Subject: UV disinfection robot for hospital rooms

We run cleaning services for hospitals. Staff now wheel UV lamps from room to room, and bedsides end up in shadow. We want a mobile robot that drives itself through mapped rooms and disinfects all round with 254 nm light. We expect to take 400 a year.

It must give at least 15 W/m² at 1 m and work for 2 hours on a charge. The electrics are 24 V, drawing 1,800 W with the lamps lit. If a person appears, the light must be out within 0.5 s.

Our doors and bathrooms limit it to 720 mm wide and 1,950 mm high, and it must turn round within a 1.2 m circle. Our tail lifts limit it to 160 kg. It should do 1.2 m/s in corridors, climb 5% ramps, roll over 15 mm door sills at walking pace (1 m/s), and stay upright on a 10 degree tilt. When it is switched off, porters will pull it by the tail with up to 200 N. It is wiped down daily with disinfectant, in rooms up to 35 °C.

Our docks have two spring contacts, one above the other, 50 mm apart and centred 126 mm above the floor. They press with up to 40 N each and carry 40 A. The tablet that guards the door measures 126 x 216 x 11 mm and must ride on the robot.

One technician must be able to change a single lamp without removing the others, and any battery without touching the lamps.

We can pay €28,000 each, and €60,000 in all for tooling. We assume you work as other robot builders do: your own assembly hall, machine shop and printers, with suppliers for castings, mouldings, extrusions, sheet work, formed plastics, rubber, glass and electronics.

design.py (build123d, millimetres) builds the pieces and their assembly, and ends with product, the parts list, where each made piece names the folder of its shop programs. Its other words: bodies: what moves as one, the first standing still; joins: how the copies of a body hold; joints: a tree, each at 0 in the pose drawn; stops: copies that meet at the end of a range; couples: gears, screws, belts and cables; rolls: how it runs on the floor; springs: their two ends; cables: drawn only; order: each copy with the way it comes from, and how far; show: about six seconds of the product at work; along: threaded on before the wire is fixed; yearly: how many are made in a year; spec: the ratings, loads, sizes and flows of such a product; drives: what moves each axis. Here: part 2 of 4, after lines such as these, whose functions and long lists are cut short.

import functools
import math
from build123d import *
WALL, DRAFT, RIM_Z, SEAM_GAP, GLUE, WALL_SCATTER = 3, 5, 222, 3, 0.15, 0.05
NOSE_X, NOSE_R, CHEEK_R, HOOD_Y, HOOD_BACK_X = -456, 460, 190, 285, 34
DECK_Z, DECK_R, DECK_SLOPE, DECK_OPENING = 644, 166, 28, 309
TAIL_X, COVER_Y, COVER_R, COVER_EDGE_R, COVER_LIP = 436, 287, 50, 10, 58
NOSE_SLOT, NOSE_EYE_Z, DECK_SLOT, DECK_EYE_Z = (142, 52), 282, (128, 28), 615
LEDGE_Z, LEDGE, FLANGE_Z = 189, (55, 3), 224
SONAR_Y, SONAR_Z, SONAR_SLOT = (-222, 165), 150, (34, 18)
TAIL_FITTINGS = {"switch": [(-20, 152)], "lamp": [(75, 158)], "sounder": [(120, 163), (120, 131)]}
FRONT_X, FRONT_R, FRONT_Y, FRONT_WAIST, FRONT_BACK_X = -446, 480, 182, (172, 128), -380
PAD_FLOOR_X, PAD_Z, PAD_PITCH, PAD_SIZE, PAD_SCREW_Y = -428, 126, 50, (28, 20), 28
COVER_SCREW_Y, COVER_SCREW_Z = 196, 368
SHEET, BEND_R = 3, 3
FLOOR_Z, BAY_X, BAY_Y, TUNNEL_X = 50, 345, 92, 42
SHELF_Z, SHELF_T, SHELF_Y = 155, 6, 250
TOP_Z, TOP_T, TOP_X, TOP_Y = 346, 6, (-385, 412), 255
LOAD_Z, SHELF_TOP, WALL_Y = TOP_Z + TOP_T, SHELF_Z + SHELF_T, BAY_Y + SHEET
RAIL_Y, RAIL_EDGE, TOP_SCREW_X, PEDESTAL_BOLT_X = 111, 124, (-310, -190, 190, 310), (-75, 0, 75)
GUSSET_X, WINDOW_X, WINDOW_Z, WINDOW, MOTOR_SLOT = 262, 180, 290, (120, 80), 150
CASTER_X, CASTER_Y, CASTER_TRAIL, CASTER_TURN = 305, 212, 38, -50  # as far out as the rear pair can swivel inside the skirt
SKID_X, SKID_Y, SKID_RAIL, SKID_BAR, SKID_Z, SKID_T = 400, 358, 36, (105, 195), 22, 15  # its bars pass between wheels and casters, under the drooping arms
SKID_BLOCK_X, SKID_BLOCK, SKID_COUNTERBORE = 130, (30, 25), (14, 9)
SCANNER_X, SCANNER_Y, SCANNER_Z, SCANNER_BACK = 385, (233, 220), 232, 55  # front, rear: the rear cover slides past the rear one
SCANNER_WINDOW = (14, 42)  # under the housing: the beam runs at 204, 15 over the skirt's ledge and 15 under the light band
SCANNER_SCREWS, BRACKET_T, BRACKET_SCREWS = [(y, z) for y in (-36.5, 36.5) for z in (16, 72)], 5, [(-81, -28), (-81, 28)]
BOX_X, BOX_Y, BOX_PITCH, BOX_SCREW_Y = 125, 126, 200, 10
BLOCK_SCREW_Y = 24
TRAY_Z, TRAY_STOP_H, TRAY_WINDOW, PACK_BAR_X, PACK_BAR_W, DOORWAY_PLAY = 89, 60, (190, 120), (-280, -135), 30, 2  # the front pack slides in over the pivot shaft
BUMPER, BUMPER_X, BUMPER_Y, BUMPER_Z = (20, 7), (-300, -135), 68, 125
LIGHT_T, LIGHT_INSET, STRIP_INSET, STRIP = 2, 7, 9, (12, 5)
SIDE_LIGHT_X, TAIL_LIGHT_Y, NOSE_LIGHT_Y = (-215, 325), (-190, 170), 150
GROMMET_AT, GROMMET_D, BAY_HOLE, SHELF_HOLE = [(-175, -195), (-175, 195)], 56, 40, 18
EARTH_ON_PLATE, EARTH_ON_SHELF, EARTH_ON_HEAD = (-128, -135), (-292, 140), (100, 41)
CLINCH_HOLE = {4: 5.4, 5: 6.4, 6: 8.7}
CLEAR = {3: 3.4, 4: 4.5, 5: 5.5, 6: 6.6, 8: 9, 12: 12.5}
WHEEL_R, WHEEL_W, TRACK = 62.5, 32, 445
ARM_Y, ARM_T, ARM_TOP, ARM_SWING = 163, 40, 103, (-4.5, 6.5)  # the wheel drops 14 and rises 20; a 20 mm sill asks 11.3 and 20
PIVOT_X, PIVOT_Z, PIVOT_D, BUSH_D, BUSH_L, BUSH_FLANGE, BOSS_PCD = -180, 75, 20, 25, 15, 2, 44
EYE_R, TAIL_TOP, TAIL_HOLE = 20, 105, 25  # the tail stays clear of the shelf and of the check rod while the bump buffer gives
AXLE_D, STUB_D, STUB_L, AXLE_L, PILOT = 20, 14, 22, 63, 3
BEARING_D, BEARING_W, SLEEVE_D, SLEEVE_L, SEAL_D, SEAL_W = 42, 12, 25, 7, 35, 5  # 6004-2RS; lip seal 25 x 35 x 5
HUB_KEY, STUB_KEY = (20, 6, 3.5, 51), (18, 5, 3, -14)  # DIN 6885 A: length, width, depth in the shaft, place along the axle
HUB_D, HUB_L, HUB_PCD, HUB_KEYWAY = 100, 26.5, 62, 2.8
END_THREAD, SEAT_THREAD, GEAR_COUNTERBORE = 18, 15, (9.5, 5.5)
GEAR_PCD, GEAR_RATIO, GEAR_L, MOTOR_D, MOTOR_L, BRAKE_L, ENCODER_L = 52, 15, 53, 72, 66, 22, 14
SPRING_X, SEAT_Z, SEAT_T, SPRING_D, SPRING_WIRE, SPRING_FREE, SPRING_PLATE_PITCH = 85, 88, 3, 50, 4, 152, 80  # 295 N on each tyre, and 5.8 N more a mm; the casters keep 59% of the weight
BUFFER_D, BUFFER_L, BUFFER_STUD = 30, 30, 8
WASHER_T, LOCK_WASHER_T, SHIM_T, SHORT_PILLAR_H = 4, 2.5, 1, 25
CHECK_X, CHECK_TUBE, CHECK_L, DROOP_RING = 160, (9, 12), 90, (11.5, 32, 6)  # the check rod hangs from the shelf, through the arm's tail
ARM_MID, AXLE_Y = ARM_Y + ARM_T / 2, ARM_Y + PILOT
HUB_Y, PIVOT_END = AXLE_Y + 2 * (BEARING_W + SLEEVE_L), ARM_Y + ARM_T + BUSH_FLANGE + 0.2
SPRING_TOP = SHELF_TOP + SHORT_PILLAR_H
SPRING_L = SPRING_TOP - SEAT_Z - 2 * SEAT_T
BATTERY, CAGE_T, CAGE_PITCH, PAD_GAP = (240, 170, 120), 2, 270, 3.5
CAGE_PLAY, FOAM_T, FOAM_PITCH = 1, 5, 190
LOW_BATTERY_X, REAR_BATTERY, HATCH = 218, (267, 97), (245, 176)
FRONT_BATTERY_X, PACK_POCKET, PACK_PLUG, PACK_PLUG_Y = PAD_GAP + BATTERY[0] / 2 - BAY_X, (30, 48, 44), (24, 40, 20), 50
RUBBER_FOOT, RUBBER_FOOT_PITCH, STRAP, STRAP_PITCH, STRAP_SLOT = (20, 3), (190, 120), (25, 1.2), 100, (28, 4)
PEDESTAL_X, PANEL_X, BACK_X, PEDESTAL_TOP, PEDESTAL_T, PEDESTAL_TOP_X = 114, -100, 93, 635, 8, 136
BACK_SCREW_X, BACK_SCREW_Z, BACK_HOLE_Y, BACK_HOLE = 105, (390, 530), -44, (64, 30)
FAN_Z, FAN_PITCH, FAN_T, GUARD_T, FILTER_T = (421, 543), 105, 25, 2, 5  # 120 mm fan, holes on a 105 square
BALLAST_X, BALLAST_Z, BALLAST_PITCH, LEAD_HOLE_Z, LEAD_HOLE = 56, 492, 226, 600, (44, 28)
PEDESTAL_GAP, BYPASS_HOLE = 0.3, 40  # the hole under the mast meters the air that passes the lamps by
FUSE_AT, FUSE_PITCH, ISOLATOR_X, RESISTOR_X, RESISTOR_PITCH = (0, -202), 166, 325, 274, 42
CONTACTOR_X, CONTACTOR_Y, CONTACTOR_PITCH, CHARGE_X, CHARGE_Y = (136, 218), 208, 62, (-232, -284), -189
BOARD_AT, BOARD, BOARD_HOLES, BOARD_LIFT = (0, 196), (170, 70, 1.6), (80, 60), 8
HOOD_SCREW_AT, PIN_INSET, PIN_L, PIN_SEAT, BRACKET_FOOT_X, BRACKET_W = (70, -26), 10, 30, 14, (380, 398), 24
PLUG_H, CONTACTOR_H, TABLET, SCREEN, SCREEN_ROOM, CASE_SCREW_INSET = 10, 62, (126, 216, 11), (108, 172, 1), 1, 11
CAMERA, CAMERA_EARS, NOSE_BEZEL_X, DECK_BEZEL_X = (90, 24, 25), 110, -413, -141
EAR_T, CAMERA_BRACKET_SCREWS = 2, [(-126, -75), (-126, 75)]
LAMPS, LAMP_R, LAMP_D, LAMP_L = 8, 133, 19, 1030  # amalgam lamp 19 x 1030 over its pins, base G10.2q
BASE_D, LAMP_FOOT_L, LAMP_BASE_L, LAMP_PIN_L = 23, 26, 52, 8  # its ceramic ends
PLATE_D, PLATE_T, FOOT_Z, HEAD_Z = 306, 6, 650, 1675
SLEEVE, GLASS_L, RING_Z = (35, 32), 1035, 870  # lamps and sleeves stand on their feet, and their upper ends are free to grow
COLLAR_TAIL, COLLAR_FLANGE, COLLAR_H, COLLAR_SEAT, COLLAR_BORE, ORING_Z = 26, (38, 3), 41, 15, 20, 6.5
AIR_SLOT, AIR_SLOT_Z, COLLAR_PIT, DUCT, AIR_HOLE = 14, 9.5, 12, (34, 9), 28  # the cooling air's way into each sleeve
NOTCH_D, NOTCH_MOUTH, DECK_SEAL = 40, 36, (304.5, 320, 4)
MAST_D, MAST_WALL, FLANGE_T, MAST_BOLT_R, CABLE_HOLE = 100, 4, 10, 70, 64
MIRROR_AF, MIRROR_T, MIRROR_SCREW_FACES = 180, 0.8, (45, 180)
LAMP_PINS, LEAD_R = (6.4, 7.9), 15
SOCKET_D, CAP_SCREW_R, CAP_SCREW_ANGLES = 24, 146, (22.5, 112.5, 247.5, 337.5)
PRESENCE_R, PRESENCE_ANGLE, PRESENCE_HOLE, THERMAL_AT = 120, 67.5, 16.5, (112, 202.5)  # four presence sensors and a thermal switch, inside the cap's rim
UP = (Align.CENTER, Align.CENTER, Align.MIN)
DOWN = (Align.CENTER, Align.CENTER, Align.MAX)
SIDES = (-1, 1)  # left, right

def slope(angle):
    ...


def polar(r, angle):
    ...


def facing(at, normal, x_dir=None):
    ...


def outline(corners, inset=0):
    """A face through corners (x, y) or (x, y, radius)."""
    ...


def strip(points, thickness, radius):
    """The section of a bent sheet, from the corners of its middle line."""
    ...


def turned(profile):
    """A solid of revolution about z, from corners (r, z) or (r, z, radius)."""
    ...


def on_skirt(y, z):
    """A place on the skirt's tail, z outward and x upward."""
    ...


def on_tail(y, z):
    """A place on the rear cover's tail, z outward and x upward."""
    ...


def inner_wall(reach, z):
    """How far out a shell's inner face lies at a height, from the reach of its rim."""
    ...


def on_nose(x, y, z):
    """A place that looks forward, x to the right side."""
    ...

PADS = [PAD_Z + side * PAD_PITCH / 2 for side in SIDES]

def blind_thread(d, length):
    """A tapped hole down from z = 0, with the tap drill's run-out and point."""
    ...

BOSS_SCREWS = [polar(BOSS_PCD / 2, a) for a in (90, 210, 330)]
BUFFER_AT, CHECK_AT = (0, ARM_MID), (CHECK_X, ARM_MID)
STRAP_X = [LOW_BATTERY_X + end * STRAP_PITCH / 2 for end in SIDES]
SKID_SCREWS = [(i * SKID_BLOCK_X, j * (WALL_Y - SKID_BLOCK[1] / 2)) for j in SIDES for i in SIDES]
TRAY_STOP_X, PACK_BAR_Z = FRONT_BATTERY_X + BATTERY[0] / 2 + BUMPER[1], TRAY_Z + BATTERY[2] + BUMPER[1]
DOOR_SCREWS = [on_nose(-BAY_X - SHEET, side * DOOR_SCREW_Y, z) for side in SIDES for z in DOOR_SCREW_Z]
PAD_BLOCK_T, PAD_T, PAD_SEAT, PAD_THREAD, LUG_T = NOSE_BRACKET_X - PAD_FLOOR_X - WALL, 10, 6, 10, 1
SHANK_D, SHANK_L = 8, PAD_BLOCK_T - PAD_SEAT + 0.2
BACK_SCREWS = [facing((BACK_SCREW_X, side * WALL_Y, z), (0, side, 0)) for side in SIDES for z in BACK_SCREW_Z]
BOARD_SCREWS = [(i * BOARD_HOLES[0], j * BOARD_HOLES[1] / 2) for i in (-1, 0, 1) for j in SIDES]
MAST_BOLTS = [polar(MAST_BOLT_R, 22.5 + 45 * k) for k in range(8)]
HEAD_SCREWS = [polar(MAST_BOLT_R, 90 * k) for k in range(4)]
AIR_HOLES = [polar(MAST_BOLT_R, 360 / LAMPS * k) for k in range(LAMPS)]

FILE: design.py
def make_battery_cage():
    length, width, top = BATTERY[0] / 2 + CAGE_PLAY + CAGE_T / 2, BATTERY[1] / 2 + CAGE_PLAY + CAGE_T / 2, BATTERY[2] + PAD_GAP + CAGE_T / 2
    foot = CAGE_PITCH / 2 + 9
    with BuildPart() as cage:
        extrude(Plane.XZ * strip([(-foot, CAGE_T / 2), (-length, CAGE_T / 2), (-length, top), (length, top), (length, CAGE_T / 2), (foot, CAGE_T / 2)], CAGE_T, CAGE_T), amount=25, both=True)
        extrude(Plane.YZ * strip([(-width, top - 30), (-width, top), (width, top), (width, top - 30)], CAGE_T, CAGE_T), amount=25, both=True)
        with GridLocations(CAGE_PITCH, 0, 2, 1):
            Hole(CLEAR[5] / 2, CAGE_T)
    return cage.part


def make_battery_pad():  # a cage, or the nose bracket, squeezes it 30%
    with BuildPart() as pad:
        with BuildSketch():
            RectangleRounded(30, 44, 4)
        extrude(amount=-FOAM_T)
    return pad.part


def make_cover_bracket():
    """Leans with the rear cover's tail, which is screwed to it; with both screws out, the cover slides straight off backward."""
    foot, behind_wall = LOAD_Z + SHEET / 2, lambda z: (inner_wall(TAIL_X, z) - SHEET / 2 / math.cos(math.radians(DRAFT)), z)
    with BuildPart() as bracket:
        extrude(Plane.XZ * strip([(BRACKET_FOOT_X[0] - 10, foot), behind_wall(foot), behind_wall(COVER_SCREW_Z + 10)], SHEET, BEND_R), amount=BRACKET_W / 2, both=True)
        with Locations(on_tail(0, COVER_SCREW_Z)):
            Hole(CLINCH_HOLE[5] / 2, WALL + SHEET + 1)
        with Locations(*[(x, 0, LOAD_Z) for x in BRACKET_FOOT_X]):
            Hole(CLEAR[5] / 2, SHEET)
    return bracket.part


PEDESTAL_H = PEDESTAL_TOP - PEDESTAL_T - LOAD_Z


def make_pedestal_side():
    """Stands over the chassis wall, and is the ballasts' cooling plate."""
    middle = BAY_Y + SHEET / 2
    with BuildPart() as side:
        extrude(Plane.YZ * strip([(RAIL_EDGE, SHEET / 2), (middle, SHEET / 2), (middle, PEDESTAL_H)], SHEET, BEND_R), amount=PEDESTAL_X, both=True)
        with BuildSketch(Plane.XZ.offset(-WALL_Y)):
            with Locations((0, BALLAST_Z - LOAD_Z)):
                with GridLocations(2 * BALLAST_X, BALLAST_PITCH, 2, 2):
                    Circle(CLINCH_HOLE[4] / 2)
            with Locations(*[(end * BACK_SCREW_X, z - LOAD_Z) for end in SIDES for z in BACK_SCREW_Z]):
                Circle(CLEAR[4] / 2)
            with Locations((0, LEAD_HOLE_Z - LOAD_Z)):
                SlotOverall(*LEAD_HOLE, rotation=90)
        extrude(amount=SHEET, mode=Mode.SUBTRACT)
        with Locations(*[(x, RAIL_Y, 0) for x in PEDESTAL_BOLT_X]):
            Hole(CLEAR[6] / 2, SHEET)
    return side.part


def make_pedestal_panel():
    """Carries the fans, which blow into the pedestal. Air enters by the scanner gap and the nose's slots, passes the packs, then the ballasts and the filters,
    and cools the inverter. The leads are sealed, so it has to rise through the sleeves; a metered share takes the mast and mixes in under the cap."""
    with BuildPart() as panel:
        with BuildSketch():
            Rectangle(2 * BAY_Y, PEDESTAL_H - PEDESTAL_GAP, align=(Align.CENTER, Align.MIN))
            with Locations(*[(0, z - LOAD_Z - PEDESTAL_GAP) for z in FAN_Z]):
                Circle(57, mode=Mode.SUBTRACT)
                with GridLocations(FAN_PITCH, FAN_PITCH, 2, 2):
                    Circle(CLINCH_HOLE[4] / 2, mode=Mode.SUBTRACT)
        extrude(amount=SHEET)
    return panel.part


def make_pedestal_back():
    """Comes off to let the inverter out."""
    web, leg = BACK_X + CAGE_T / 2, BAY_Y - CAGE_T / 2
    with BuildPart() as back:
        extrude(Pos(0, 0, LOAD_Z + PEDESTAL_GAP) * strip([(PEDESTAL_X, -leg), (web, -leg), (web, leg), (PEDESTAL_X, leg)], CAGE_T, CAGE_T), amount=PEDESTAL_H - 2 * PEDESTAL_GAP)
        with BuildSketch(Plane.YZ.offset(BACK_X)):
            with Locations((BACK_HOLE_Y, LEAD_HOLE_Z)):
                SlotOverall(*BACK_HOLE)
        extrude(amount=CAGE_T, mode=Mode.SUBTRACT)
        with Locations(*BACK_SCREWS):
            Hole(CLINCH_HOLE[4] / 2, SHEET + CAGE_T)
    return back.part


def make_pedestal_top():
    with BuildPart() as top:
        with BuildSketch():
            Circle(DECK_OPENING / 2 + 4.5)
            Rectangle(2 * PEDESTAL_TOP_X, 400, mode=Mode.INTERSECT)
            for d, places in ((BYPASS_HOLE, [(0, 0)]), (AIR_HOLE, AIR_HOLES), (6, MAST_BOLTS), (4, CAMERA_BRACKET_SCREWS)):
                with Locations(*places):
                    Circle(d / 2, mode=Mode.SUBTRACT)
        extrude(amount=-PEDESTAL_T)
    return top.part


def make_camera_bracket():
    """Hangs the deck camera from the pedestal, so that the hood lifts off it."""
    face, roof, (screw_x, screw_y) = DECK_BEZEL_X + EAR_T, PEDESTAL_TOP - PEDESTAL_T, CAMERA_BRACKET_SCREWS[1]
    with BuildPart() as bracket:
        extrude(Plane.XZ * strip([(face + CAGE_T / 2, DECK_EYE_Z - 9), (face + CAGE_T / 2, roof - CAGE_T / 2), (screw_x + 9, roof - CAGE_T / 2)], CAGE_T, CAGE_T), amount=screw_y + 9, both=True)
        with BuildSketch(Plane.YZ.offset(face)):
            with Locations((0, DECK_EYE_Z - 12)):
                RectangleRounded(CAMERA[0], 30, 3)
            with Locations(*[(side * CAMERA_EARS / 2, DECK_EYE_Z) for side in SIDES]):
                Circle(CLEAR[3] / 2)
        extrude(amount=CAGE_T, mode=Mode.SUBTRACT)
        with Locations(*[(x, y, roof) for x, y in CAMERA_BRACKET_SCREWS]):
            Hole(CLEAR[4] / 2, CAGE_T)
    return bracket.part


# ======== Drives: z runs outward along the axle. Nothing of them shows but the tyre

GEAR_SCREWS = [polar(GEAR_PCD / 2, 45 + 90 * k) for k in range(4)]
ARM_PIVOT = (PIVOT_X, PIVOT_Z - WHEEL_R)
ARM_WINDOW = ((-98, 15), (90, 20))
BEARING_DEPTH = PILOT + 2 * BEARING_W + SLEEVE_L
CHECK_Z = SHELF_Z - CHECK_L
TAIL_BORE = (CHECK_X + 3, TAIL_TOP - WHEEL_R)


def arm_outline():
    """From the side, about the axle: eye, hub, spring seat, and a raised tail that lands flat on the droop buffer."""
    top, seat, tail, (eye_x, eye_y), droop = ARM_TOP - WHEEL_R, SEAT_Z - WHEEL_R, TAIL_BORE[1], ARM_PIVOT, -ARM_SWING[0]
    under_tail = lambda x: (x, eye_y + (CHECK_Z + DROOP_RING[2] - PIVOT_Z) / math.cos(math.radians(droop)) + (x - eye_x) * slope(droop))
    with BuildSketch() as arm:
        add(outline([(eye_x - EYE_R, eye_y + EYE_R, 16), (-60, top, 40), (34, top, 12), (SPRING_X - 33, seat, 10), (SPRING_X + 34, seat, 10), (SPRING_X + 41, tail, 4), (CHECK_X + 20, tail, 2),
                     (*under_tail(CHECK_X + 20), 2), (*under_tail(CHECK_X - 25), 10), (CHECK_X - 33, 4, 15), (0, -12), (eye_x - EYE_R, eye_y - EYE_R, 16)]))
        Circle(35)
        fillet([v for v in arm.vertices() if abs(math.hypot(v.X, v.Y) - 35) < 0.01 and v.Y < -0.1], 12)
    return arm.face()


def make_left_arm():
    with BuildPart() as arm:
        extrude(arm_outline(), amount=ARM_T, dir=(0, 0, 1))
        with BuildSketch():
            with Locations(ARM_WINDOW[0]):
                SlotOverall(*ARM_WINDOW[1])
        extrude(amount=ARM_T, mode=Mode.SUBTRACT)
        add(turned([(0, 0), (BEARING_D / 2 + 0.5, 0), (BEARING_D / 2, 0.5), (BEARING_D / 2, BEARING_DEPTH), (SEAL_D / 2, BEARING_DEPTH), (SEAL_D / 2, ARM_T - 0.5), (SEAL_D / 2 + 0.5, ARM_T), (0, ARM_T)]), mode=Mode.SUBTRACT)
        with Locations(ARM_PIVOT):
            add(turned([(0, 0), (BUSH_D / 2 + 0.5, 0), (BUSH_D / 2, 0.5), (BUSH_D / 2, ARM_T - 0.5), (BUSH_D / 2 + 0.5, ARM_T), (0, ARM_T)]), mode=Mode.SUBTRACT)
        with Locations(*[(x, y, ARM_T) for x, y in GEAR_SCREWS]):
            CounterBoreHole(CLEAR[5] / 2, GEAR_COUNTERBORE[0] / 2, GEAR_COUNTERBORE[1], ARM_T)
        with Locations(facing((SPRING_X, SEAT_Z - WHEEL_R, ARM_T / 2), (0, 1, 0))):
            add(blind_thread(6, SEAT_THREAD), mode=Mode.SUBTRACT)
        with Locations(facing((*TAIL_BORE, ARM_T / 2), (0, 1, 0))):
            Hole(TAIL_HOLE / 2, 16)
    return arm.part


def make_right_arm():
    with BuildPart() as arm:
        add(mirror(make_left_arm(), Plane.XZ, mode=Mode.PRIVATE))
    return arm.part


def revolved(profile):
    with BuildPart() as piece:
        with BuildSketch(Plane.XZ):
            add(outline(profile))
        revolve(axis=Axis.Z)
    return piece.part


def ring(bore, outside, length, edge=0.3):
    a, b = bore / 2, outside / 2
    return [(a + edge, 0), (b - edge, 0), (b, edge), (b, length - edge), (b - edge, length), (a + edge, length), (a, length - edge), (a, edge)]


def keyway(length, width, depth, z, d):
    return Plane((d / 2 - depth, 0, z), x_dir=(0, 0, 1), z_dir=(1, 0, 0))


AXLE_PROFILE = [(0, -PILOT - STUB_L), (STUB_D / 2 - 1, -PILOT - STUB_L), (STUB_D / 2 + 0.006, 1 - PILOT - STUB_L), (STUB_D / 2 + 0.006, -PILOT), (12.7, -PILOT), (13, 0.3 - PILOT), (13, 0),
                (AXLE_D / 2 + 0.003, 0), (AXLE_D / 2 + 0.003, HUB_Y - AXLE_Y - SLEEVE_L - 1), (AXLE_D / 2 - 0.01, HUB_Y - AXLE_Y - SLEEVE_L - 0.5), (AXLE_D / 2 - 0.01, AXLE_L - 1), (AXLE_D / 2 - 1, AXLE_L), (0, AXLE_L)]


def make_axle():
    with BuildPart() as axle:
        add(turned(AXLE_PROFILE))
        for key, d in ((HUB_KEY, AXLE_D), (STUB_KEY, STUB_D)):
            with BuildSketch(keyway(*key, d)):
                SlotOverall(*key[:2])
            extrude(amount=5, mode=Mode.SUBTRACT)
        with Locations((0, 0, AXLE_L)):
            add(blind_thread(8, END_THREAD), mode=Mode.SUBTRACT)
    return axle.part


RIM_START = TRACK / 2 - WHEEL_W / 2 - HUB_Y
RIM = [(HUB_D / 2, 0), (HUB_D / 2, 9), (HUB_D / 2 + 2, 13), (HUB_D / 2 + 2, WHEEL_W - 13), (HUB_D / 2, WHEEL_W - 9), (HUB_D / 2, WHEEL_W)]  # the rib keys the tyre
HUB_BORE, HUB_DISH, HUB_HOLE = AXLE_D + 0.01, 84, 14
HUB_PROFILE = [(HUB_BORE / 2 + 0.5, 0), (20, 0), (20 + RIM_START, RIM_START), *[(r, z + RIM_START) for r, z in RIM], (HUB_DISH / 2 + 2, RIM_START + WHEEL_W), (HUB_DISH / 2, HUB_L),
               (HUB_BORE / 2 + 0.5, HUB_L), (HUB_BORE / 2, HUB_L - 0.5), (HUB_BORE / 2, 0.5)]


def make_wheel_hub():
    with BuildPart() as hub:
        add(turned(HUB_PROFILE))
        with PolarLocations(HUB_PCD / 2, 6, 30):
            Hole(HUB_HOLE / 2, 40)
        Box(AXLE_D / 2 + HUB_KEYWAY, HUB_KEY[1], 80, align=(Align.MIN, Align.CENTER, Align.CENTER), mode=Mode.SUBTRACT)
    return hub.part


def tread(inner, width):
    """A crowned tyre about z = 0, on the given inner profile."""
    with BuildSketch() as section:
        with BuildLine():
            Polyline((WHEEL_R - 1.5, -width / 2), *inner, (WHEEL_R - 1.5, width / 2))
            ThreePointArc((WHEEL_R - 1.5, width / 2), (WHEEL_R, 0), (WHEEL_R - 1.5, -width / 2))
        make_face()
        fillet(section.vertices().group_by(Axis.X)[-1], 5)
    return section.face()


def make_tyre():
    with BuildPart() as tyre:
        revolve(Plane.XZ * tread([(r, z - WHEEL_W / 2) for r, z in RIM], WHEEL_W), Axis.Z)
    return tyre.part


AXLE_SLEEVE_PROFILE, BEARING_SPACER_PROFILE = ring(AXLE_D + 0.05, SLEEVE_D, SLEEVE_L), ring(36, BEARING_D - 0.1, SLEEVE_L)
BOSS_L, BOSS_FLANGE, SHAFT_D, SHAFT_EDGE = ARM_Y - BUSH_FLANGE - 0.1 - SHIM_T - WALL_Y, 6, PIVOT_D - 0.05, 0.4
BUSH_PROFILE = [(10.5, BUSH_FLANGE), (16, BUSH_FLANGE), (16, 0), (BUSH_D / 2 + 0.025, 0), (BUSH_D / 2 + 0.025, 1 - BUSH_L), (BUSH_D / 2 - 0.4, -BUSH_L), (10.5, -BUSH_L), (PIVOT_D / 2 + 0.01, 0.5 - BUSH_L), (PIVOT_D / 2 + 0.01, BUSH_FLANGE - 0.5)]
BOSS_PROFILE = [(10.5, -2.5), (13.5, -2.5), (14, -2), (14, 0), (28, 0), (28, BOSS_FLANGE), (17, BOSS_FLANGE), (15, BOSS_FLANGE + 2), (15, BOSS_L - 0.5), (14.5, BOSS_L), (10.5, BOSS_L), (PIVOT_D / 2, BOSS_L - 0.5), (PIVOT_D / 2, -2)]
SEAT_H, SEAT_R, SPIGOT_R = 12, SPRING_D / 2 + 1, SPRING_D / 2 - SPRING_WIRE - 0.5
SEAT_PROFILE = [(CLEAR[6] / 2, 0), (SEAT_R, 0), (SEAT_R, SEAT_T), (SPIGOT_R, SEAT_T), (SPIGOT_R, SEAT_H - 3), (SPIGOT_R - 2, SEAT_H), (CLEAR[6] / 2, SEAT_H)]


def make_axle_sleeve():
    return revolved(AXLE_SLEEVE_PROFILE)


def make_bearing_spacer():
    return revolved(BEARING_SPACER_PROFILE)


def make_end_washer():
    return flat_ring(CLEAR[8], 32, WASHER_T)


def make_check_tube():
    return flat_ring(*CHECK_TUBE, CHECK_L)


def make_pivot_bush():
    return revolved(BUSH_PROFILE)


def make_spring_seat():
    return revolved(SEAT_PROFILE)


def make_pivot_boss():
    with BuildPart() as boss:
        add(turned(BOSS_PROFILE))
        with Locations(*BOSS_SCREWS):
            Hole(CLEAR[5] / 2, BOSS_FLANGE)
    return boss.part


def make_pivot_shaft():
    with BuildPart() as shaft:
        Cylinder(SHAFT_D / 2, 2 * PIVOT_END)
        chamfer(shaft.edges().filter_by(GeomType.CIRCLE), SHAFT_EDGE)
        with Locations(*[facing((0, 0, end * PIVOT_END), (0, 0, end)) for end in SIDES]):
            add(blind_thread(8, END_THREAD), mode=Mode.SUBTRACT)
    return shaft.part


def make_spring():
    with BuildPart() as spring:
        with BuildSketch():
            Circle(SPRING_D / 2)
            Circle(SPRING_D / 2 - SPRING_WIRE, mode=Mode.SUBTRACT)
        extrude(amount=SPRING_L)
    return spring.part


def make_spring_plate():
    with BuildPart() as plate:
        with BuildSketch():
            RectangleRounded(SPRING_PLATE_PITCH + 20, 2 * SEAT_R, 10)
            Circle(3, mode=Mode.SUBTRACT)
            with GridLocations(SPRING_PLATE_PITCH, 0, 2, 1):
                Circle(CLEAR[5] / 2, mode=Mode.SUBTRACT)
        extrude(amount=SHELF_T)
    return plate.part


# ======== Tower

LAMP_PLACES = [Rot(0, 0, 360 / LAMPS * k) * Pos(LAMP_R, 0) for k in range(LAMPS)]
LAMP_Z = FOOT_Z + COLLAR_SEAT
SHOULDER_Z = LAMP_Z + LAMP_L - LAMP_PIN_L
CAP_SCREWS = [polar(CAP_SCREW_R, a) for a in CAP_SCREW_ANGLES]
PRESENCE = [Rot(0, 0, PRESENCE_ANGLE + 90 * k) * Pos(PRESENCE_R, 0) for k in range(4)]
THERMAL = Rot(0, 0, THERMAL_AT[1]) * Pos(THERMAL_AT[0], 0)
MAST_L, CORE_AF = HEAD_Z - FOOT_Z - 2 * FLANGE_T, MIRROR_AF - 2 * MIRROR_T
MIRROR_SCREWS = [Rot(0, 0, half + angle) * facing((MIRROR_AF / 2, 0, 0), (1, 0, 0), (0, 0, 1)) for half in (0, 180) for angle in MIRROR_SCREW_FACES]
MIRROR_SCREW_Z = (FOOT_Z + FLANGE_T / 2, HEAD_Z - FLANGE_T / 2)
PLATE_EDGE, MIRROR_THREAD = 0.8, 8.5


def duct():
    """In plan: a groove in the lamp plate's underside, from an air hole of the pedestal to the pit under a collar."""
    start = MAST_BOLT_R - DUCT[0] / 2
    return Pos((start + LAMP_R) / 2, 0) * SlotOverall(LAMP_R - start, DUCT[0]).face()


def make_lamp_plate():
    """Stands on the pedestal, in the opening of the hood's deck."""
    thick = FOOT_Z - PEDESTAL_TOP
    grooves = [Rot(0, 0, 360 / LAMPS * k) * Pos(0, 0, -thick) * duct() for k in range(LAMPS)]
    with BuildPart() as plate:
        Cylinder(PLATE_D / 2, thick, align=DOWN)
        chamfer(plate.faces().sort_by(Axis.Z)[-1].edges(), PLATE_EDGE)
        extrude(grooves, amount=DUCT[1], dir=(0, 0, 1), mode=Mode.SUBTRACT)
        for d, depth, places in ((CABLE_HOLE, thick, [(0, 0)]), (COLLAR_TAIL, COLLAR_PIT, LAMP_PLACES), (CLEAR[6], thick, MAST_BOLTS)):
            with Locations(*places):
                Hole(d / 2, depth)
    return plate.part


def make_head_plate():  # a lamp draws straight up out of its sleeve; a sleeve, lifted off its collar, leaves its notch sideways
    with BuildPart() as plate:
        with BuildSketch() as plan:
            Circle(PLATE_D / 2)
            with Locations(*LAMP_PLACES):
                Circle(NOTCH_D / 2, mode=Mode.SUBTRACT)
                Rectangle(NOTCH_D, NOTCH_MOUTH, align=(Align.MIN, Align.CENTER), mode=Mode.SUBTRACT)
            fillet(plan.vertices().filter_by(lambda v: math.hypot(v.X, v.Y) > PLATE_D / 2 - 1), 3)
            for d, places in ((GROMMET_D, [(0, 0)]), (CLEAR[6], HEAD_SCREWS), (CLEAR[4], CAP_SCREWS), (5, [EARTH_ON_HEAD]), (PRESENCE_HOLE, PRESENCE), (4, [THERMAL])):
                with Locations(*places):
                    Circle(d / 2, mode=Mode.SUBTRACT)
        extrude(amount=PLATE_T)
    return plate.part


def make_mast():
    with BuildPart() as mast:
        with BuildSketch():
            Circle(MAST_D / 2)
            Circle(MAST_D / 2 - MAST_WALL, mode=Mode.SUBTRACT)
        extrude(amount=MAST_L)
    return mast.part


def make_mast_flange():  # the reflector is screwed to its edge
    with BuildPart() as flange:
        with BuildSketch(Plane.XY.offset(-FLANGE_T / 2)) as plan:
            RegularPolygon(CORE_AF / 2, LAMPS, major_radius=False, rotation=22.5)
            fillet(plan.vertices(), 6)
            for d, places in ((CABLE_HOLE, [(0, 0)]), (CLEAR[6], MAST_BOLTS), (6, HEAD_SCREWS)):
                with Locations(*places):
                    Circle(d / 2, mode=Mode.SUBTRACT)
        extrude(amount=FLANGE_T)
        with Locations(*[place * Pos(0, 0, -MIRROR_T) for place in MIRROR_SCREWS]):
            add(blind_thread(3, MIRROR_THREAD), mode=Mode.SUBTRACT)
    return flange.part


def make_reflector():
    """Half of the mirror column: a flat facet behind each of four lamps. Slots at the top let it grow with the heat."""
    corners = [Vector(polar((MIRROR_AF - MIRROR_T) / 2 / math.cos(math.pi / LAMPS), 22.5 + 45 * k)) for k in range(5)]
    ends = [a + (b - a).normalized() * 0.6 for a, b in (corners[:2], corners[:-3:-1])]
    with BuildPart() as mirror_half:
        extrude(Pos(0, 0, FOOT_Z + 0.3) * strip([ends[0], *corners[1:-1], ends[1]], MIRROR_T, 1), amount=HEAD_Z - FOOT_Z - 2)
        with Locations(*[Pos(0, 0, MIRROR_SCREW_Z[0]) * place for place in MIRROR_SCREWS[:2]]):
            Hole(CLEAR[3] / 2, 2)
        with BuildSketch(*[Plane(Pos(0, 0, MIRROR_SCREW_Z[1] + 3) * place) for place in MIRROR_SCREWS[:2]]):
            SlotOverall(13, CLEAR[3])
        extrude(amount=-2, mode=Mode.SUBTRACT)
    return mirror_half.part


ORING_GROOVE = (27.8, 3.2)  # for an O-ring 27 x 2.5, squeezed 16%
TAIL_R, TAIL_L = COLLAR_TAIL / 2 + 0.04, 5.5
COLLAR_PROFILE = [(COLLAR_BORE / 2, -TAIL_L), (TAIL_R - 0.5, -TAIL_L), (TAIL_R, 0.5 - TAIL_L), (TAIL_R, 0), (COLLAR_FLANGE[0] / 2, 0), (COLLAR_FLANGE[0] / 2, COLLAR_FLANGE[1]),
                  (15.5, COLLAR_FLANGE[1]), (15.5, ORING_Z - ORING_GROOVE[1] / 2), (ORING_GROOVE[0] / 2, ORING_Z - ORING_GROOVE[1] / 2), (ORING_GROOVE[0] / 2, ORING_Z + ORING_GROOVE[1] / 2), (15.5, ORING_Z + ORING_GROOVE[1] / 2),
                  (15.5, COLLAR_H - 2), (14.5, COLLAR_H), (BASE_D / 2 + 1.9, COLLAR_H), (BASE_D / 2 + 0.4, COLLAR_H - 3), (BASE_D / 2 + 0.4, COLLAR_SEAT), (COLLAR_BORE / 2, COLLAR_SEAT)]
LAMP_RING, RING_HUB, LOBE_W = (LAMP_D - 0.6, SLEEVE[1] - 1, 5), BASE_D, 4  # bore, circle over the lobes, thickness


def make_collar():
    """Carries a sleeve outside and a lamp's foot inside; the air passes the foot by the slots."""
    with BuildPart() as collar:
        add(turned(COLLAR_PROFILE))
        with Locations((0, 0, AIR_SLOT_Z)):
            for turn in (0, 90):
                Box(COLLAR_FLANGE[0], AIR_SLOT, COLLAR_H, rotation=(0, 0, turn), align=UP, mode=Mode.SUBTRACT)
    return collar.part

def flat_ring(bore, outside, thickness):
    with BuildPart() as piece:
        Cylinder(outside / 2, thickness, align=UP)
        Hole(bore / 2, thickness)
    return piece.part


def lamp_ring_corners():
    """Three round-ended lobes on a thin hub."""
    tip, half, hub = LAMP_RING[1] / 2, LOBE_W / 2, RING_HUB / 2
    lobe = [(hub, -half, 1.5), (tip, -half, 1.5), (tip, half, 1.5), (hub, half, 1.5), *[(*polar(hub / math.cos(math.radians(20)), a), hub - 0.5) for a in (40, 80)]]
    return [(*tuple(Vector(x, y).rotate(Axis.Z, turn))[:2], r) for turn in (0, 120, 240) for x, y, r in lobe]


def make_lamp_ring():  # stretched onto the lamp, which it steadies in its sleeve; the air passes between its lobes
    with BuildPart() as piece:
        extrude(outline(lamp_ring_corners()), amount=LAMP_RING[2])
        Hole(LAMP_RING[0] / 2, LAMP_RING[2])
    return piece.part


def make_deck_seal():  # stretched onto the lamp plate; it lies on the hood's deck, and sheds cleaning liquid past the gap between them
    return flat_ring(*DECK_SEAL)


def make_interlock_board():
    with BuildPart() as board:
        with BuildSketch():
            RectangleRounded(*BOARD[:2], 3)
            with Locations(*BOARD_SCREWS):
                Circle(1.6, mode=Mode.SUBTRACT)
        extrude(amount=BOARD[2])
    return board.part


# ======== Bought parts, to their catalogue sizes

KEY_AF, WELD_NUT_H = {3: 2.5, 4: 3, 5: 4, 6: 5, 8: 6}, 6.5


@functools.cache
def make_screw(standard, d, length):
    tip = min(0.12 * d, 0.6)
    head, high = {"ISO4762": ({3: 5.5, 4: 7, 5: 8.5, 6: 10, 8: 13}[d], d), "ISO7380": (1.9 * d, 0.55 * d), "ISO10642": (2.24 * d, 0)}[standard]
    top = {"ISO4762": [(d / 2, 0), (head / 2, 0), (head / 2, 0.9 * high), (0.45 * head, high)],
           "ISO7380": [(d / 2, 0), (head / 2, 0), (head / 2, 0.15 * high), (0.45 * head, 0.4 * high), (0.22 * head, high)],
           "ISO10642": [(d / 2, -0.62 * d), (head / 2, 0)]}[standard]
    with BuildPart() as screw:
        add(turned([(0, -length), (d / 2 - tip, -length), (d / 2, tip - length), *top, (0, high)]))
        with BuildSketch(Plane.XY.offset(high)):
            RegularPolygon(KEY_AF[d] / 2 * (1 if standard == "ISO4762" else 0.8), 6, major_radius=False)
        extrude(amount=-0.4 * d, mode=Mode.SUBTRACT)
    return screw.part


def make_tube(bore, outside, z0, z1):
    return revolved([(bore / 2, z0), (outside / 2, z0), (outside / 2, z1), (bore / 2, z1)])


@functools.cache
def make_clinch_nut(d):
    body, high = {4: (7.9, 2), 5: (8.7, 2), 6: (11, 4)}[d]
    return revolved([(d / 2, -0.9), (CLINCH_HOLE[d] / 2, -0.9), (CLINCH_HOLE[d] / 2, 0), (body / 2, 0), (body / 2, high), (d / 2, high)])


def make_nut(d, flats, high, crown_high=0):
    with BuildPart() as nut:
        with BuildSketch():
            RegularPolygon(flats / 2, 6, major_radius=False)
        extrude(amount=high)
        Cylinder(0.45 * flats, high + crown_high, align=UP)
        Hole(d / 2, 30)
    return nut.part


def make_set_screw(d, length):
    with BuildPart() as screw:
        add(turned([(0, -length), (0.31 * d, -length), (d / 2, 0.19 * d - length), (d / 2, 0), (0, 0)]))
        with BuildSketch():
            RegularPolygon(d / 4, 6, major_radius=False)
        extrude(amount=-0.6 * d, mode=Mode.SUBTRACT)
    return screw.part


def make_dowel(d, length):
    return revolved([(0, 0), (0.4 * d, 0), (d / 2, 0.1 * d), (d / 2, length - 0.1 * d), (0.4 * d, length), (0, length)])


def make_pillar(height):
    with BuildPart() as pillar:
        with BuildSketch():
            RegularPolygon(4, 6, major_radius=False)
        extrude(amount=height)
        Cylinder(2.5, SHELF_T, align=DOWN)
        with Locations((0, 0, height)):
            Hole(2.5, 12)
    return pillar.part


def make_key(length, width, *_):
    with BuildPart() as key:
        with BuildSketch():
            SlotOverall(length, width)
        extrude(amount=width)
    return key.part


def make_o_ring():
    with BuildPart() as o_ring:
        Torus(14.75, 1.25)
    return o_ring.part


def make_shaft_seal():
    return revolved([(SLEEVE_D / 2, 0), (SEAL_D / 2, 0), (SEAL_D / 2, SEAL_W), (SLEEVE_D / 2 + 1, SEAL_W), (SLEEVE_D / 2 + 1, 2), (SLEEVE_D / 2, 1)])


def make_buffer():
    return revolved([(0, SHELF_T), (BUFFER_STUD / 2, SHELF_T), (BUFFER_STUD / 2, 0), (BUFFER_D / 2, 0), (BUFFER_D / 2, -BUFFER_L), (0, -BUFFER_L)])


def make_rubber_foot(d, high):
    return revolved([(0, 0), (d / 2, 0), (0.42 * d, -high), (0, -high)])


def make_battery_strap():
    """Round the low pack and the floor under it, which is at z = 0; the buckle is on top."""
    (width, thick), half, top = STRAP, BATTERY[1] / 2, SHEET + RUBBER_FOOT[1] + BATTERY[2]
    with BuildPart() as strap:
        with BuildSketch(Plane.YZ):
            add(outline([(-half - thick, -thick, thick), (half + thick, -thick, thick), (half + thick, top + thick, 4 + thick), (-half - thick, top + thick, 4 + thick)]))
            add(outline([(-half, 0), (half, 0), (half, top, 4), (-half, top, 4)]), mode=Mode.SUBTRACT)
        extrude(amount=width / 2, both=True)
        with Locations((0, 30, top + thick)):
            Box(width + 6, 40, 10, align=UP)
    return strap.part


BARREL = Pos(10, 0, 13)


def make_ring_terminal():
    with BuildPart() as terminal:
        with BuildSketch():
            Circle(5)
            Rectangle(BARREL.position.X, 6, align=(Align.MIN, Align.CENTER))
            Circle(2.65, mode=Mode.SUBTRACT)
        extrude(amount=LUG_T)
        with Locations(BARREL):
            Cylinder(3.5, BARREL.position.Z, align=DOWN)
    return terminal.part


def make_grommet(length, width, sheet, lining=5):
    """For a round or oval hole; z = 0 is the sheet's face."""
    with BuildPart() as grommet:
        for grown, z, high, mode in ((0, 0, sheet, Mode.ADD), (3, 2, 2, Mode.ADD), (3, -sheet, 2, Mode.ADD), (-lining, 2, sheet + 4, Mode.SUBTRACT)):
            with BuildSketch(Plane.XY.offset(z)):
                if length > width:
                    SlotOverall(length + grown, width + grown)
                else:
                    Circle((width + grown) / 2)
            extrude(amount=-high, mode=mode)
    return grommet.part


def make_lead_seal(length, width, sheet, ways):
    """A grommet with a closed web, which grips each lead in a slit hole of its own."""
    with BuildPart() as seal:
        add(make_grommet(length, width, sheet))
        with BuildSketch():
            SlotOverall(length, width)
            for x, y, d in ways:
                with Locations((x, y)):
                    Circle(d / 2, mode=Mode.SUBTRACT)
        extrude(amount=-sheet)
    return seal.part


def make_gearbox():
    """z = 0 is the mounting face; the pilot clamps the bearings' outer rings."""
    with BuildPart() as case:
        add(turned([(18, PILOT), (BEARING_D / 2 - 0.5, PILOT), (BEARING_D / 2 - 0.02, PILOT - 0.5), (BEARING_D / 2 - 0.02, 0), (31, 0), (31, -GEAR_L), (7, -GEAR_L), (7, 4 - GEAR_L), (25, 4 - GEAR_L), (25, -27), (14.05, -27), (14.05, 0), (18, 0)]))
        with Locations(*GEAR_SCREWS):
            Cylinder(2.5, 13, align=DOWN, mode=Mode.SUBTRACT)
    return case.part


def make_planet_carrier():
    """The gearbox's hollow output, with its three planets drawn plain."""
    with BuildPart() as carrier:
        add(turned([(STUB_D / 2, 0), (14, 0), (14, -27.5), (24, -27.5), (24, -35), (0, -35), (0, -STUB_L - 1), (STUB_D / 2, -STUB_L - 1)]))
        with Locations((0, 0, -35)):
            with PolarLocations(15.5, 3):
                Cylinder(9, 13, align=DOWN)
        Box(STUB_D / 2 + 2.3, STUB_KEY[1], STUB_L + 1, align=(Align.MIN, Align.CENTER, Align.MAX), mode=Mode.SUBTRACT)
    return carrier.part


OUTLETS = {"Motor stator": (MOTOR_D / 2 + 8, 0, 16 - MOTOR_L), "Brake": (34, 0, -BRAKE_L / 2), "Encoder": (28, 0, -ENCODER_L / 2), "Fan": (60, 40, FAN_T / 2)}


def drum(profile, outlet):
    """A motor, brake or encoder case with its cable outlet on top (+x)."""
    with BuildPart() as case:
        add(turned(profile))
        with Locations(outlet[0]):
            Box(*outlet[1], align=(Align.MAX, Align.CENTER, Align.CENTER))
    return case.part


def make_motor_stator():
    return drum([(4.05, 0), (MOTOR_D / 2, 0, 2), (MOTOR_D / 2, -MOTOR_L, 2), (4.05, -MOTOR_L), (4.05, 7 - MOTOR_L), (18.5, 7 - MOTOR_L), (18.5, -7), (4.05, -7)], (OUTLETS["Motor stator"], (12, 20, 20)))


def make_motor_rotor():
    tail = -MOTOR_L - BRAKE_L - ENCODER_L + 4
    return revolved([(0, 17), (6, 17), (6, 5), (4, 5), (4, -8), (18, -8), (18, 8 - MOTOR_L), (4, 8 - MOTOR_L), (4, -MOTOR_L - 3), (21, -MOTOR_L - 3), (21, -MOTOR_L - 7), (4, -MOTOR_L - 7),
                     (4, tail + 2), (14, tail + 2), (14, tail), (0, tail)])


def make_brake():
    return drum([(22, 0), (29, 0), (29, -BRAKE_L, 2), (4.5, -BRAKE_L), (4.5, -7.5), (22, -7.5)], (OUTLETS["Brake"], (8, 12, 10)))


def make_encoder():
    return drum([(15, 0), (22, 0), (22, -ENCODER_L, 2), (0, -ENCODER_L), (0, 2.5 - ENCODER_L), (15, 2.5 - ENCODER_L)], (OUTLETS["Encoder"], (9, 14, 8)))


CASTER_HEAD, STUD_PITCH, SONAR_L = 12, 26, 16
COIL_PLUG, SCANNER_PLUG, CAMERA_PLUG = Pos(0, 27, 42), facing((-35, 10, 96), (0, 1, 0), (1, 0, 0)), facing((30, 8, -5), (0, 1, 0), (1, 0, 0))


def make_caster_head():
    return revolved([(0, 24), (5.4, 24), (6, 23.4), (6, 0), (36, 0, 3), (36, -CASTER_HEAD, 3), (10, -CASTER_HEAD), (10, -CASTER_HEAD - 8), (0, -CASTER_HEAD - 8)])


def make_caster_fork():
    """On the swivel axis at floor level; the wheel trails toward +x."""
    top, inner = SHELF_Z - CASTER_HEAD - 0.1, WHEEL_W / 2 + 2
    with BuildPart() as fork:
        add(turned([(10.05, top), (35, top, 3), (35, top - 10, 3), (0, top - 10), (0, top - 8.5), (10.05, top - 8.5)]))
        leg = outline([(-26, top - 6), (-22, 110, 30), (CASTER_TRAIL - 10, WHEEL_R - 22, 14), (CASTER_TRAIL + 20, WHEEL_R - 6, 14), (27, top - 6)])
        for side in SIDES:
            extrude(Plane.XZ.offset(side * (inner + 1.5)) * leg, amount=1.5, both=True)
        with Locations(facing((CASTER_TRAIL, 0, WHEEL_R), (0, 1, 0))):
            add(turned([(0, -inner - 7), (7, -inner - 7, 2), (7, -inner + 1), (6, -inner + 1), (6, inner - 1), (7, inner - 1), (7, inner + 7, 2), (0, inner + 7)]))
    return fork.part


def make_caster_wheel():
    half = WHEEL_W / 2
    with BuildPart() as wheel:
        revolve(Plane.XZ * tread([(50, -half), (48, 2 - half), (45, 2 - half), (43, -half), (12, -half - 0.8), (6.05, -half - 0.8), (6.05, half + 0.8), (12, half + 0.8), (43, half), (45, half - 2), (48, half - 2), (50, half)], WHEEL_W), Axis.Z)
    return wheel.part


def make_scanner():
    """Head down: z = 0 is the face of the housing that the optics hang from; it looks toward +x, through the cone."""
    top, bottom = SCANNER_WINDOW
    with BuildPart() as scanner:
        extrude(outline([(-SCANNER_BACK, -51, 4), (51, -51, 50), (51, 51, 50), (-SCANNER_BACK, 51, 4)]), amount=90)
        add(turned([(0, 0), (38, 0), (38, -top), (40, -top), (44.5, -bottom), (47, -bottom - 3), (47, -62, 5), (0, -62)]))
        with Locations(*[facing((-SCANNER_BACK, y, z), (1, 0, 0)) for y, z in SCANNER_SCREWS]):
            Cylinder(2.5, 9, align=UP, mode=Mode.SUBTRACT)
        with Locations(SCANNER_PLUG):
            Box(20, 12, 30, align=DOWN)
    return scanner.part


def make_camera():
    """Looks along z from its mounting plate."""
    with BuildPart() as camera:
        with BuildSketch():
            SlotOverall(*CAMERA[:2])
        extrude(amount=CAMERA[2])
        with BuildSketch():
            SlotOverall(CAMERA_EARS + 12, 16)
            with GridLocations(CAMERA_EARS, 0, 2, 1):
                Circle(CLEAR[3] / 2, mode=Mode.SUBTRACT)
        extrude(amount=-EAR_T)
        with Locations(*[(x, 0, CAMERA[2]) for x in (-30, -15, 10, 30)]):
            Hole(5, 1)
        with Locations(CAMERA_PLUG):
            Box(12, 6, 10, align=DOWN)
    return camera.part


def make_sonar():
    with BuildPart() as sonar:
        with BuildSketch():
            SlotOverall(SONAR_SLOT[0] + 6, SONAR_SLOT[1] + 5)
        extrude(amount=2)
        fillet(sonar.edges().group_by(Axis.Z)[-1], 1)
        with BuildSketch():
            SlotOverall(SONAR_SLOT[0] - 1, SONAR_SLOT[1] - 0.6)
        extrude(amount=-SONAR_L)
    return sonar.part


def make_panel_unit(thread, head, depth):
    """A button, lamp or socket for a round hole: head is its profile above the panel."""
    return revolved([(0, -depth), (thread / 2 - 1, -depth), (thread / 2 - 1, -13), (thread / 2, -13), (thread / 2, 0), *head])


def make_tablet():
    with BuildPart() as tablet:
        with BuildSketch():
            RectangleRounded(TABLET[0], TABLET[1], 10)
        extrude(amount=TABLET[2])
        fillet(tablet.edges().filter_by(Plane.XY), 3)
        with Locations((0, 0, TABLET[2])):
            Box(SCREEN[0] + 2 * SCREEN_ROOM, SCREEN[1] + 2 * SCREEN_ROOM, SCREEN[2], align=DOWN, mode=Mode.SUBTRACT)
            with GridLocations(TABLET[0] - 2 * CASE_SCREW_INSET, TABLET[1] - 2 * CASE_SCREW_INSET, 2, 2):  # the sunk heads of its case's screws
                Hole(3, 1.5)
                Cylinder(2.5, 1.5, align=DOWN)
                Hole(1, 1)
    return tablet.part


def make_block(length, width, height):
    with BuildPart() as block:
        Box(length, width, height, align=DOWN)
    return block.part


def make_nose_light():
    radius = NOSE_R - STRIP_INSET
    with BuildPart() as light:
        with Locations((NOSE_X + NOSE_R, 0)):
            add(turned([(radius, 0), (radius, -STRIP[1]), (radius - STRIP[0], -STRIP[1]), (radius - STRIP[0], 0)]))
        with Locations((NOSE_X, 0)):
            Box(200, 2 * NOSE_LIGHT_Y, 40, mode=Mode.INTERSECT)
    return light.part


def plug_grid(size, columns, rows):
    return GridLocations(size[0] / columns, size[1] / rows, columns, rows)


def make_unit(size, feet, d, fins, plugs):
    """A cased unit on a 3 mm flange, with cooling fins on its +y face and plugs on top."""
    reach = max(abs(x) for x, _ in feet) + 1.5 * d
    with BuildPart() as unit:
        with BuildSketch():
            RectangleRounded(size[0], size[1], 3)
        extrude(amount=size[2])
        with BuildSketch():
            RectangleRounded(2 * reach, size[1], 3)
            with Locations(*feet):
                Circle(CLEAR[d] / 2, mode=Mode.SUBTRACT)
        extrude(amount=3)
        if fins:
            with Locations((0, size[1] / 2, size[2] / 2)):
                with GridLocations(size[0] / (fins + 1), 0, fins, 1):
                    Box(size[0] / (fins + 1) / 2, 10, size[2] - 16, mode=Mode.SUBTRACT)
        with Locations((0, 0, size[2])):
            with plug_grid(size, *plugs):
                Box(min(size[0] / plugs[0] - 3, 20), 16, PLUG_H, align=UP)
    return unit.part


def make_contactor():
    with BuildPart() as contactor:
        with BuildSketch():
            SlotOverall(CONTACTOR_PITCH + 16, 22)
            with GridLocations(CONTACTOR_PITCH, 0, 2, 1):
                Circle(CLEAR[5] / 2, mode=Mode.SUBTRACT)
        extrude(amount=3)
        Cylinder(23, CONTACTOR_H - 12, align=UP)
        with GridLocations(STUD_PITCH, 0, 2, 1):
            Cylinder(6, CONTACTOR_H, align=UP)
        Box(3, 40, CONTACTOR_H, align=UP)
        with Locations(COIL_PLUG):
            Box(12, 10, 10, align=DOWN)
    return contactor.part


def make_isolator():
    """Its handle faces the robot's left side."""
    with BuildPart() as isolator:
        add(make_unit(*UNITS["Isolator"]))
        with Locations(facing((0, -UNITS["Isolator"][0][1] / 2, 44), (0, -1, 0), (1, 0, 0))):
            Cylinder(14, 6, align=UP)
            Box(8, 34, 18, align=UP)
    return isolator.part


RESISTOR = (28, 16, 16)


def make_precharge_resistor():
    """Wire-wound in a finned case, with a solder lug standing at each end."""
    length, width, high = RESISTOR
    with BuildPart() as resistor:
        with BuildSketch():
            RectangleRounded(RESISTOR_PITCH + 10, width, 3)
            with GridLocations(RESISTOR_PITCH, 0, 2, 1):
                Circle(CLEAR[4] / 2, mode=Mode.SUBTRACT)
        extrude(amount=FOOT_T)
        Box(*RESISTOR, align=UP)
        with Locations(*[(0, side * width / 2, z) for side in SIDES for z in (6, 10, 14)]):
            Box(length, 3, 2, mode=Mode.SUBTRACT)
        with GridLocations(length - 8, 0, 2, 1):
            Cylinder(2, high + 6, align=UP)
    return resistor.part


PACK_SOCKET = Pos((BATTERY[0] - PACK_POCKET[0]) / 2, PACK_PLUG_Y, BATTERY[2] - PACK_POCKET[2])


def make_battery():
    """It has a handle on top and a grip in its end; beside the grip, its plug lies sunk in the edge."""
    with BuildPart() as battery:
        with BuildSketch():
            RectangleRounded(*BATTERY[:2], 8)
        extrude(amount=BATTERY[2])
        fillet(battery.edges().group_by(Axis.Z)[-1], 4)
        with Locations(PACK_SOCKET):
            Box(*PACK_POCKET, align=UP, mode=Mode.SUBTRACT)
            Box(*PACK_PLUG, align=UP)
        with Locations((BATTERY[0] / 2, -25, BATTERY[2] - 30)):
            Box(24, 80, 32, align=(Align.MAX, Align.CENTER, Align.CENTER), mode=Mode.SUBTRACT)
            Box(6, 80, 16, align=(Align.MAX, Align.CENTER, Align.MIN))
        with Locations((0, 0, BATTERY[2])):
            Box(64, 110, 26, align=DOWN, mode=Mode.SUBTRACT)
            Box(20, 110, 6, align=DOWN)  # the handle
    return battery.part


def make_fan():
    with BuildPart() as fan:
        with BuildSketch():
            RectangleRounded(120, 120, 6)
            Circle(57, mode=Mode.SUBTRACT)
            Circle(21)
            Rectangle(116, 5)
            Rectangle(5, 116)
            with GridLocations(FAN_PITCH, FAN_PITCH, 2, 2):
                Circle(CLEAR[4] / 2, mode=Mode.SUBTRACT)
        extrude(amount=4)
        with BuildSketch():
            RectangleRounded(120, 120, 6)
            Circle(57, mode=Mode.SUBTRACT)
            Circle(21)
            with GridLocations(FAN_PITCH, FAN_PITCH, 2, 2):
                Circle(CLEAR[4] / 2, mode=Mode.SUBTRACT)
        extrude(amount=FAN_T)
        with Locations((0, 0, 14)):
            with PolarLocations(36, 7):
                Box(36, 22, 1.5, rotation=(35, 0, 0))
    return fan.part


def make_fan_guard():
    with BuildPart() as guard:
        with BuildSketch():
            for radius in range(58, 9, -8):
                Circle(radius)
                Circle(radius - 2, mode=Mode.SUBTRACT)
            for angle in (45, -45):
                Rectangle(math.sqrt(2) * FAN_PITCH, 3, rotation=angle)
            with GridLocations(FAN_PITCH, FAN_PITCH, 2, 2):
                Circle(5)
                Circle(CLEAR[4] / 2, mode=Mode.SUBTRACT)
        extrude(amount=GUARD_T)
    return guard.part


def make_fan_filter():  # its frame; the mesh isn't drawn
    with BuildPart() as frame:
        with BuildSketch():
            RectangleRounded(120, 120, 6)
            Circle(57, mode=Mode.SUBTRACT)
            Rectangle(116, 3)
            Rectangle(3, 116)
            with GridLocations(FAN_PITCH, FAN_PITCH, 2, 2):
                Circle(4, mode=Mode.SUBTRACT)
        extrude(amount=FILTER_T)
    return frame.part


THERMAL_SWITCH = (16, 12)


def make_thermal_switch():
    d, high = THERMAL_SWITCH
    with BuildPart() as switch:
        with BuildSketch():
            RegularPolygon(d / 2 + 0.5, 6, major_radius=False)
        extrude(amount=4)
        Cylinder(d / 2, high, align=UP)
        Cylinder(2, PLATE_T, align=DOWN)
    return switch.part


def make_lamp():
    with BuildPart() as lamp:
        Cylinder(LAMP_D / 2, LAMP_L - LAMP_PIN_L - LAMP_BASE_L - LAMP_FOOT_L, align=UP)
    return lamp.part


def make_lamp_foot():
    return revolved([(0, 0), (BASE_D / 2, 0, 0.5), (BASE_D / 2, LAMP_FOOT_L, 1), (0, LAMP_FOOT_L)])


def make_lamp_base():
    with BuildPart() as base:
        add(turned([(0, -LAMP_BASE_L), (BASE_D / 2, -LAMP_BASE_L, 1), (BASE_D / 2, 0, 1), (0, 0)]))
        with GridLocations(*LAMP_PINS, 2, 2):
            Cylinder(1.15, LAMP_PIN_L, align=UP)
    return base.part


def make_lamp_socket():  # pushed onto the lamp's pins, at the end of its lead
    with BuildPart() as socket:
        Cylinder(SOCKET_D / 2, 14, align=UP)
        chamfer(socket.edges().sort_by(Axis.Z)[-1], 2)
        with GridLocations(*LAMP_PINS, 2, 2):
            Cylinder(1.15, LAMP_PIN_L + 1, align=UP, mode=Mode.SUBTRACT)
    return socket.part


# ======== Where every copy stands. Of a piece that both sides have, the left copies come first

HERE, FLIP, ABOUT = Location(), Rot(180, 0, 0), Rot(0, 0, 180)
ARM = [facing((0, side * ARM_Y, WHEEL_R), (0, side, 0), (1, 0, 0)) for side in SIDES]
BOSS = [facing((PIVOT_X, side * WALL_Y, PIVOT_Z), (0, side, 0), (-side, 0, 0)) for side in SIDES]
CASTERS = [(i * CASTER_X, j * CASTER_Y) for j in SIDES for i in SIDES]
FORKS = [Pos(x, y, 0) * Rot(0, 0, CASTER_TURN if x < 0 and y < 0 else 0) for x, y in CASTERS]
BOXES = [turn * Pos(x, BOX_Y, SHELF_TOP) for turn in (ABOUT, HERE) for x in (BOX_X, -BOX_X)]
BALLASTS = [facing((end * BALLAST_X, side * WALL_Y, BALLAST_Z), (0, side, 0), (0, 0, 1)) for side in SIDES for end in SIDES]
BALLAST_FEET = [ballast * Pos(end * BALLAST_PITCH / 2, 0) for ballast in BALLASTS for end in SIDES]
CAMERAS = [on_nose(NOSE_BEZEL_X, 0, NOSE_EYE_Z), on_nose(DECK_BEZEL_X, 0, DECK_EYE_Z)]
CAMERA_FEET = [camera * Pos(side * CAMERA_EARS / 2, 0) * FLIP for camera in CAMERAS for side in SIDES]
FANS = [on_nose(PANEL_X, 0, z) for z in FAN_Z]
FAN_FEET = [fan * Pos(i * FAN_PITCH / 2, j * FAN_PITCH / 2) for fan in FANS for i in SIDES for j in SIDES]
PAD_FACE = on_nose(PAD_FLOOR_X + WALL, 0, PAD_Z)
BLOCK_SCREWS = [PAD_FACE * Pos(side * BLOCK_SCREW_Y, 0) for side in SIDES]
CHECK_RODS = [Pos(CHECK_X, side * ARM_MID, CHECK_Z) for side in SIDES]
SEATS = [place for side in SIDES for place in (Pos(SPRING_X, side * ARM_MID, SEAT_Z), Pos(SPRING_X, side * ARM_MID, SPRING_TOP) * FLIP)]
TAIL = {kind: [on_skirt(*at) for at in places] for kind, places in TAIL_FITTINGS.items()}
HEAD_TOP, LIGHT_TOP, FOOT_T = HEAD_Z + PLATE_T, FLANGE_Z + LIGHT_T, 3
TERMINALS = [*[facing((PAD_FLOOR_X + WALL + PAD_SEAT + SHANK_L, 0, z), (1, 0, 0), (0, 0, -side)) for z, side in zip(PADS, SIDES)],  # the two charging pads, then the three earths
             Pos(*EARTH_ON_PLATE, LOAD_Z) * Rot(0, 0, 90), Pos(EARTH_ON_SHELF[0], -EARTH_ON_SHELF[1], SHELF_TOP) * Rot(0, 0, -90), Pos(*EARTH_ON_HEAD, HEAD_TOP) * Rot(0, 0, 202.5)]


def level(points, z):
    return [Pos(x, y, z) for x, y in points]


def lifted(places, z):
    return [place * Pos(0, 0, z) for place in places]


def flipped(places):
    return [place * FLIP for place in places]


def both_sides(points):
    return [(x, side * y) for side in SIDES for x, y in points]


def on_axle(*ys):
    """Places along the wheel axles, z outward and x upward."""
    return [facing((0, side * y, WHEEL_R), (0, side, 0), (0, 0, 1)) for side in SIDES for y in ys]


def on_pivot(y):
    return [facing((PIVOT_X, side * y, PIVOT_Z), (0, side, 0)) for side in SIDES]


def key_seats(key, d):
    return [axle * keyway(*key, d).location for axle in on_axle(AXLE_Y)]


AT = {
    # Chassis
    "Side wall": [ABOUT, HERE],
    "Floor pan": [ABOUT, HERE],
    "Bulkhead": [turn * facing((TUNNEL_X, 0, SHELF_Z), (1, 0, 0), (0, 1, 0)) for turn in (ABOUT, HERE)],
    "Shelf": [Pos(0, 0, SHELF_Z + SHELF_T / 2) * turn for turn in (FLIP, HERE)],
    "Gusset": [turn * facing((end * GUSSET_X - SHEET / 2, WALL_Y, SHELF_TOP), (1, 0, 0), (0, 1, 0)) for turn in (ABOUT, HERE) for end in SIDES],
    "Pack tray": [HERE],
    "Pack bar": [Pos(x, 0, PACK_BAR_Z) for x in PACK_BAR_X],
    "Pack bumper": [facing((x, side * BAY_Y, BUMPER_Z), (0, side, 0)) for side in SIDES for x in BUMPER_X] + [facing((TRAY_STOP_X, side * BUMPER_Y, BUMPER_Z), (1, 0, 0)) for side in SIDES]
                   + [Pos(x, side * BUMPER_Y, PACK_BAR_Z) for x in PACK_BAR_X for side in SIDES],
    "Door post": [facing((SHELF_T / 2 - BAY_X, 0, 0), (side, 0, 0), (0, side, 0)) for side in SIDES],
    "Door screw": DOOR_SCREWS,
    "Skid block": level(SKID_SCREWS, SKID_Z + SKID_T),
    "Skid frame": [Pos(0, 0, SKID_Z) * FLIP],
    "Skid screw": flipped(level(SKID_SCREWS, SKID_Z + SKID_COUNTERBORE[1])),
    "Nose bracket": [HERE],
    "Nose bar": [facing((FRONT_BACK_X + WALL, 0, 0), (1, 0, 0), (0, 1, 0))],
    "Rail nut": flipped(level(both_sides([(x, RAIL_Y) for x in TOP_SCREW_X + PEDESTAL_BOLT_X]), TOP_Z - SHEET)),
    "Boss nut": [boss * Pos(x, y, -SHEET) * FLIP for boss in BOSS for x, y in BOSS_SCREWS],
    "Weld nut": level(both_sides([CHECK_AT]), SHELF_TOP),
    "Block nut": flipped(lifted(BLOCK_SCREWS, -PAD_BLOCK_T - SHEET)),
    "Bay grommet": [facing((0, side * WALL_Y, WINDOW_Z), (0, side, 0)) for side in SIDES],
    "Edge trim": [facing((end * BAY_X, 0, WINDOW_Z), (end, 0, 0), (0, 1, 0)) for end in SIDES] + [facing((end * WINDOW_X, side * WALL_Y, WINDOW_Z), (0, side, 0), (1, 0, 0)) for side in SIDES for end in SIDES],
    "Rubber foot": flipped(Pos(LOW_BATTERY_X, 0, FLOOR_Z + SHEET) * place for place in GridLocations(*RUBBER_FOOT_PITCH, 2, 2).local_locations),
    "Battery strap": [Pos(x, 0, FLOOR_Z) for x in STRAP_X],
    "Caster head": level(CASTERS, SHELF_Z),
    "Caster fork": FORKS,
    "Caster wheel": [fork * facing((CASTER_TRAIL, 0, WHEEL_R), (0, 1, 0)) for fork in FORKS],
    "Caster washer": level(CASTERS, SHELF_TOP),
    "Caster nut": level(CASTERS, SHELF_TOP + 2.5),
    # Drives
    "Check tube": CHECK_RODS,
    "Droop buffer": CHECK_RODS,
    "Check screw": lifted(flipped(CHECK_RODS), WASHER_T + LOCK_WASHER_T),
    "Bump buffer": level(both_sides([BUFFER_AT]), SHELF_Z),
    "Pivot boss": BOSS,
    "Boss screw": [boss * Pos(x, y, BOSS_FLANGE) for boss in BOSS for x, y in BOSS_SCREWS],
    "Pivot shaft": [facing((PIVOT_X, 0, PIVOT_Z), (0, 1, 0))],
    "Shim": on_pivot(WALL_Y + BOSS_L),
    "Left arm": ARM[:1],
    "Right arm": ARM[1:],
    "Pivot bush": [bush for pair in zip(flipped(on_pivot(ARM_Y)), on_pivot(ARM_Y + ARM_T)) for bush in pair],
    "End washer": on_axle(HUB_Y + HUB_L) + on_pivot(PIVOT_END) + flipped(CHECK_RODS),
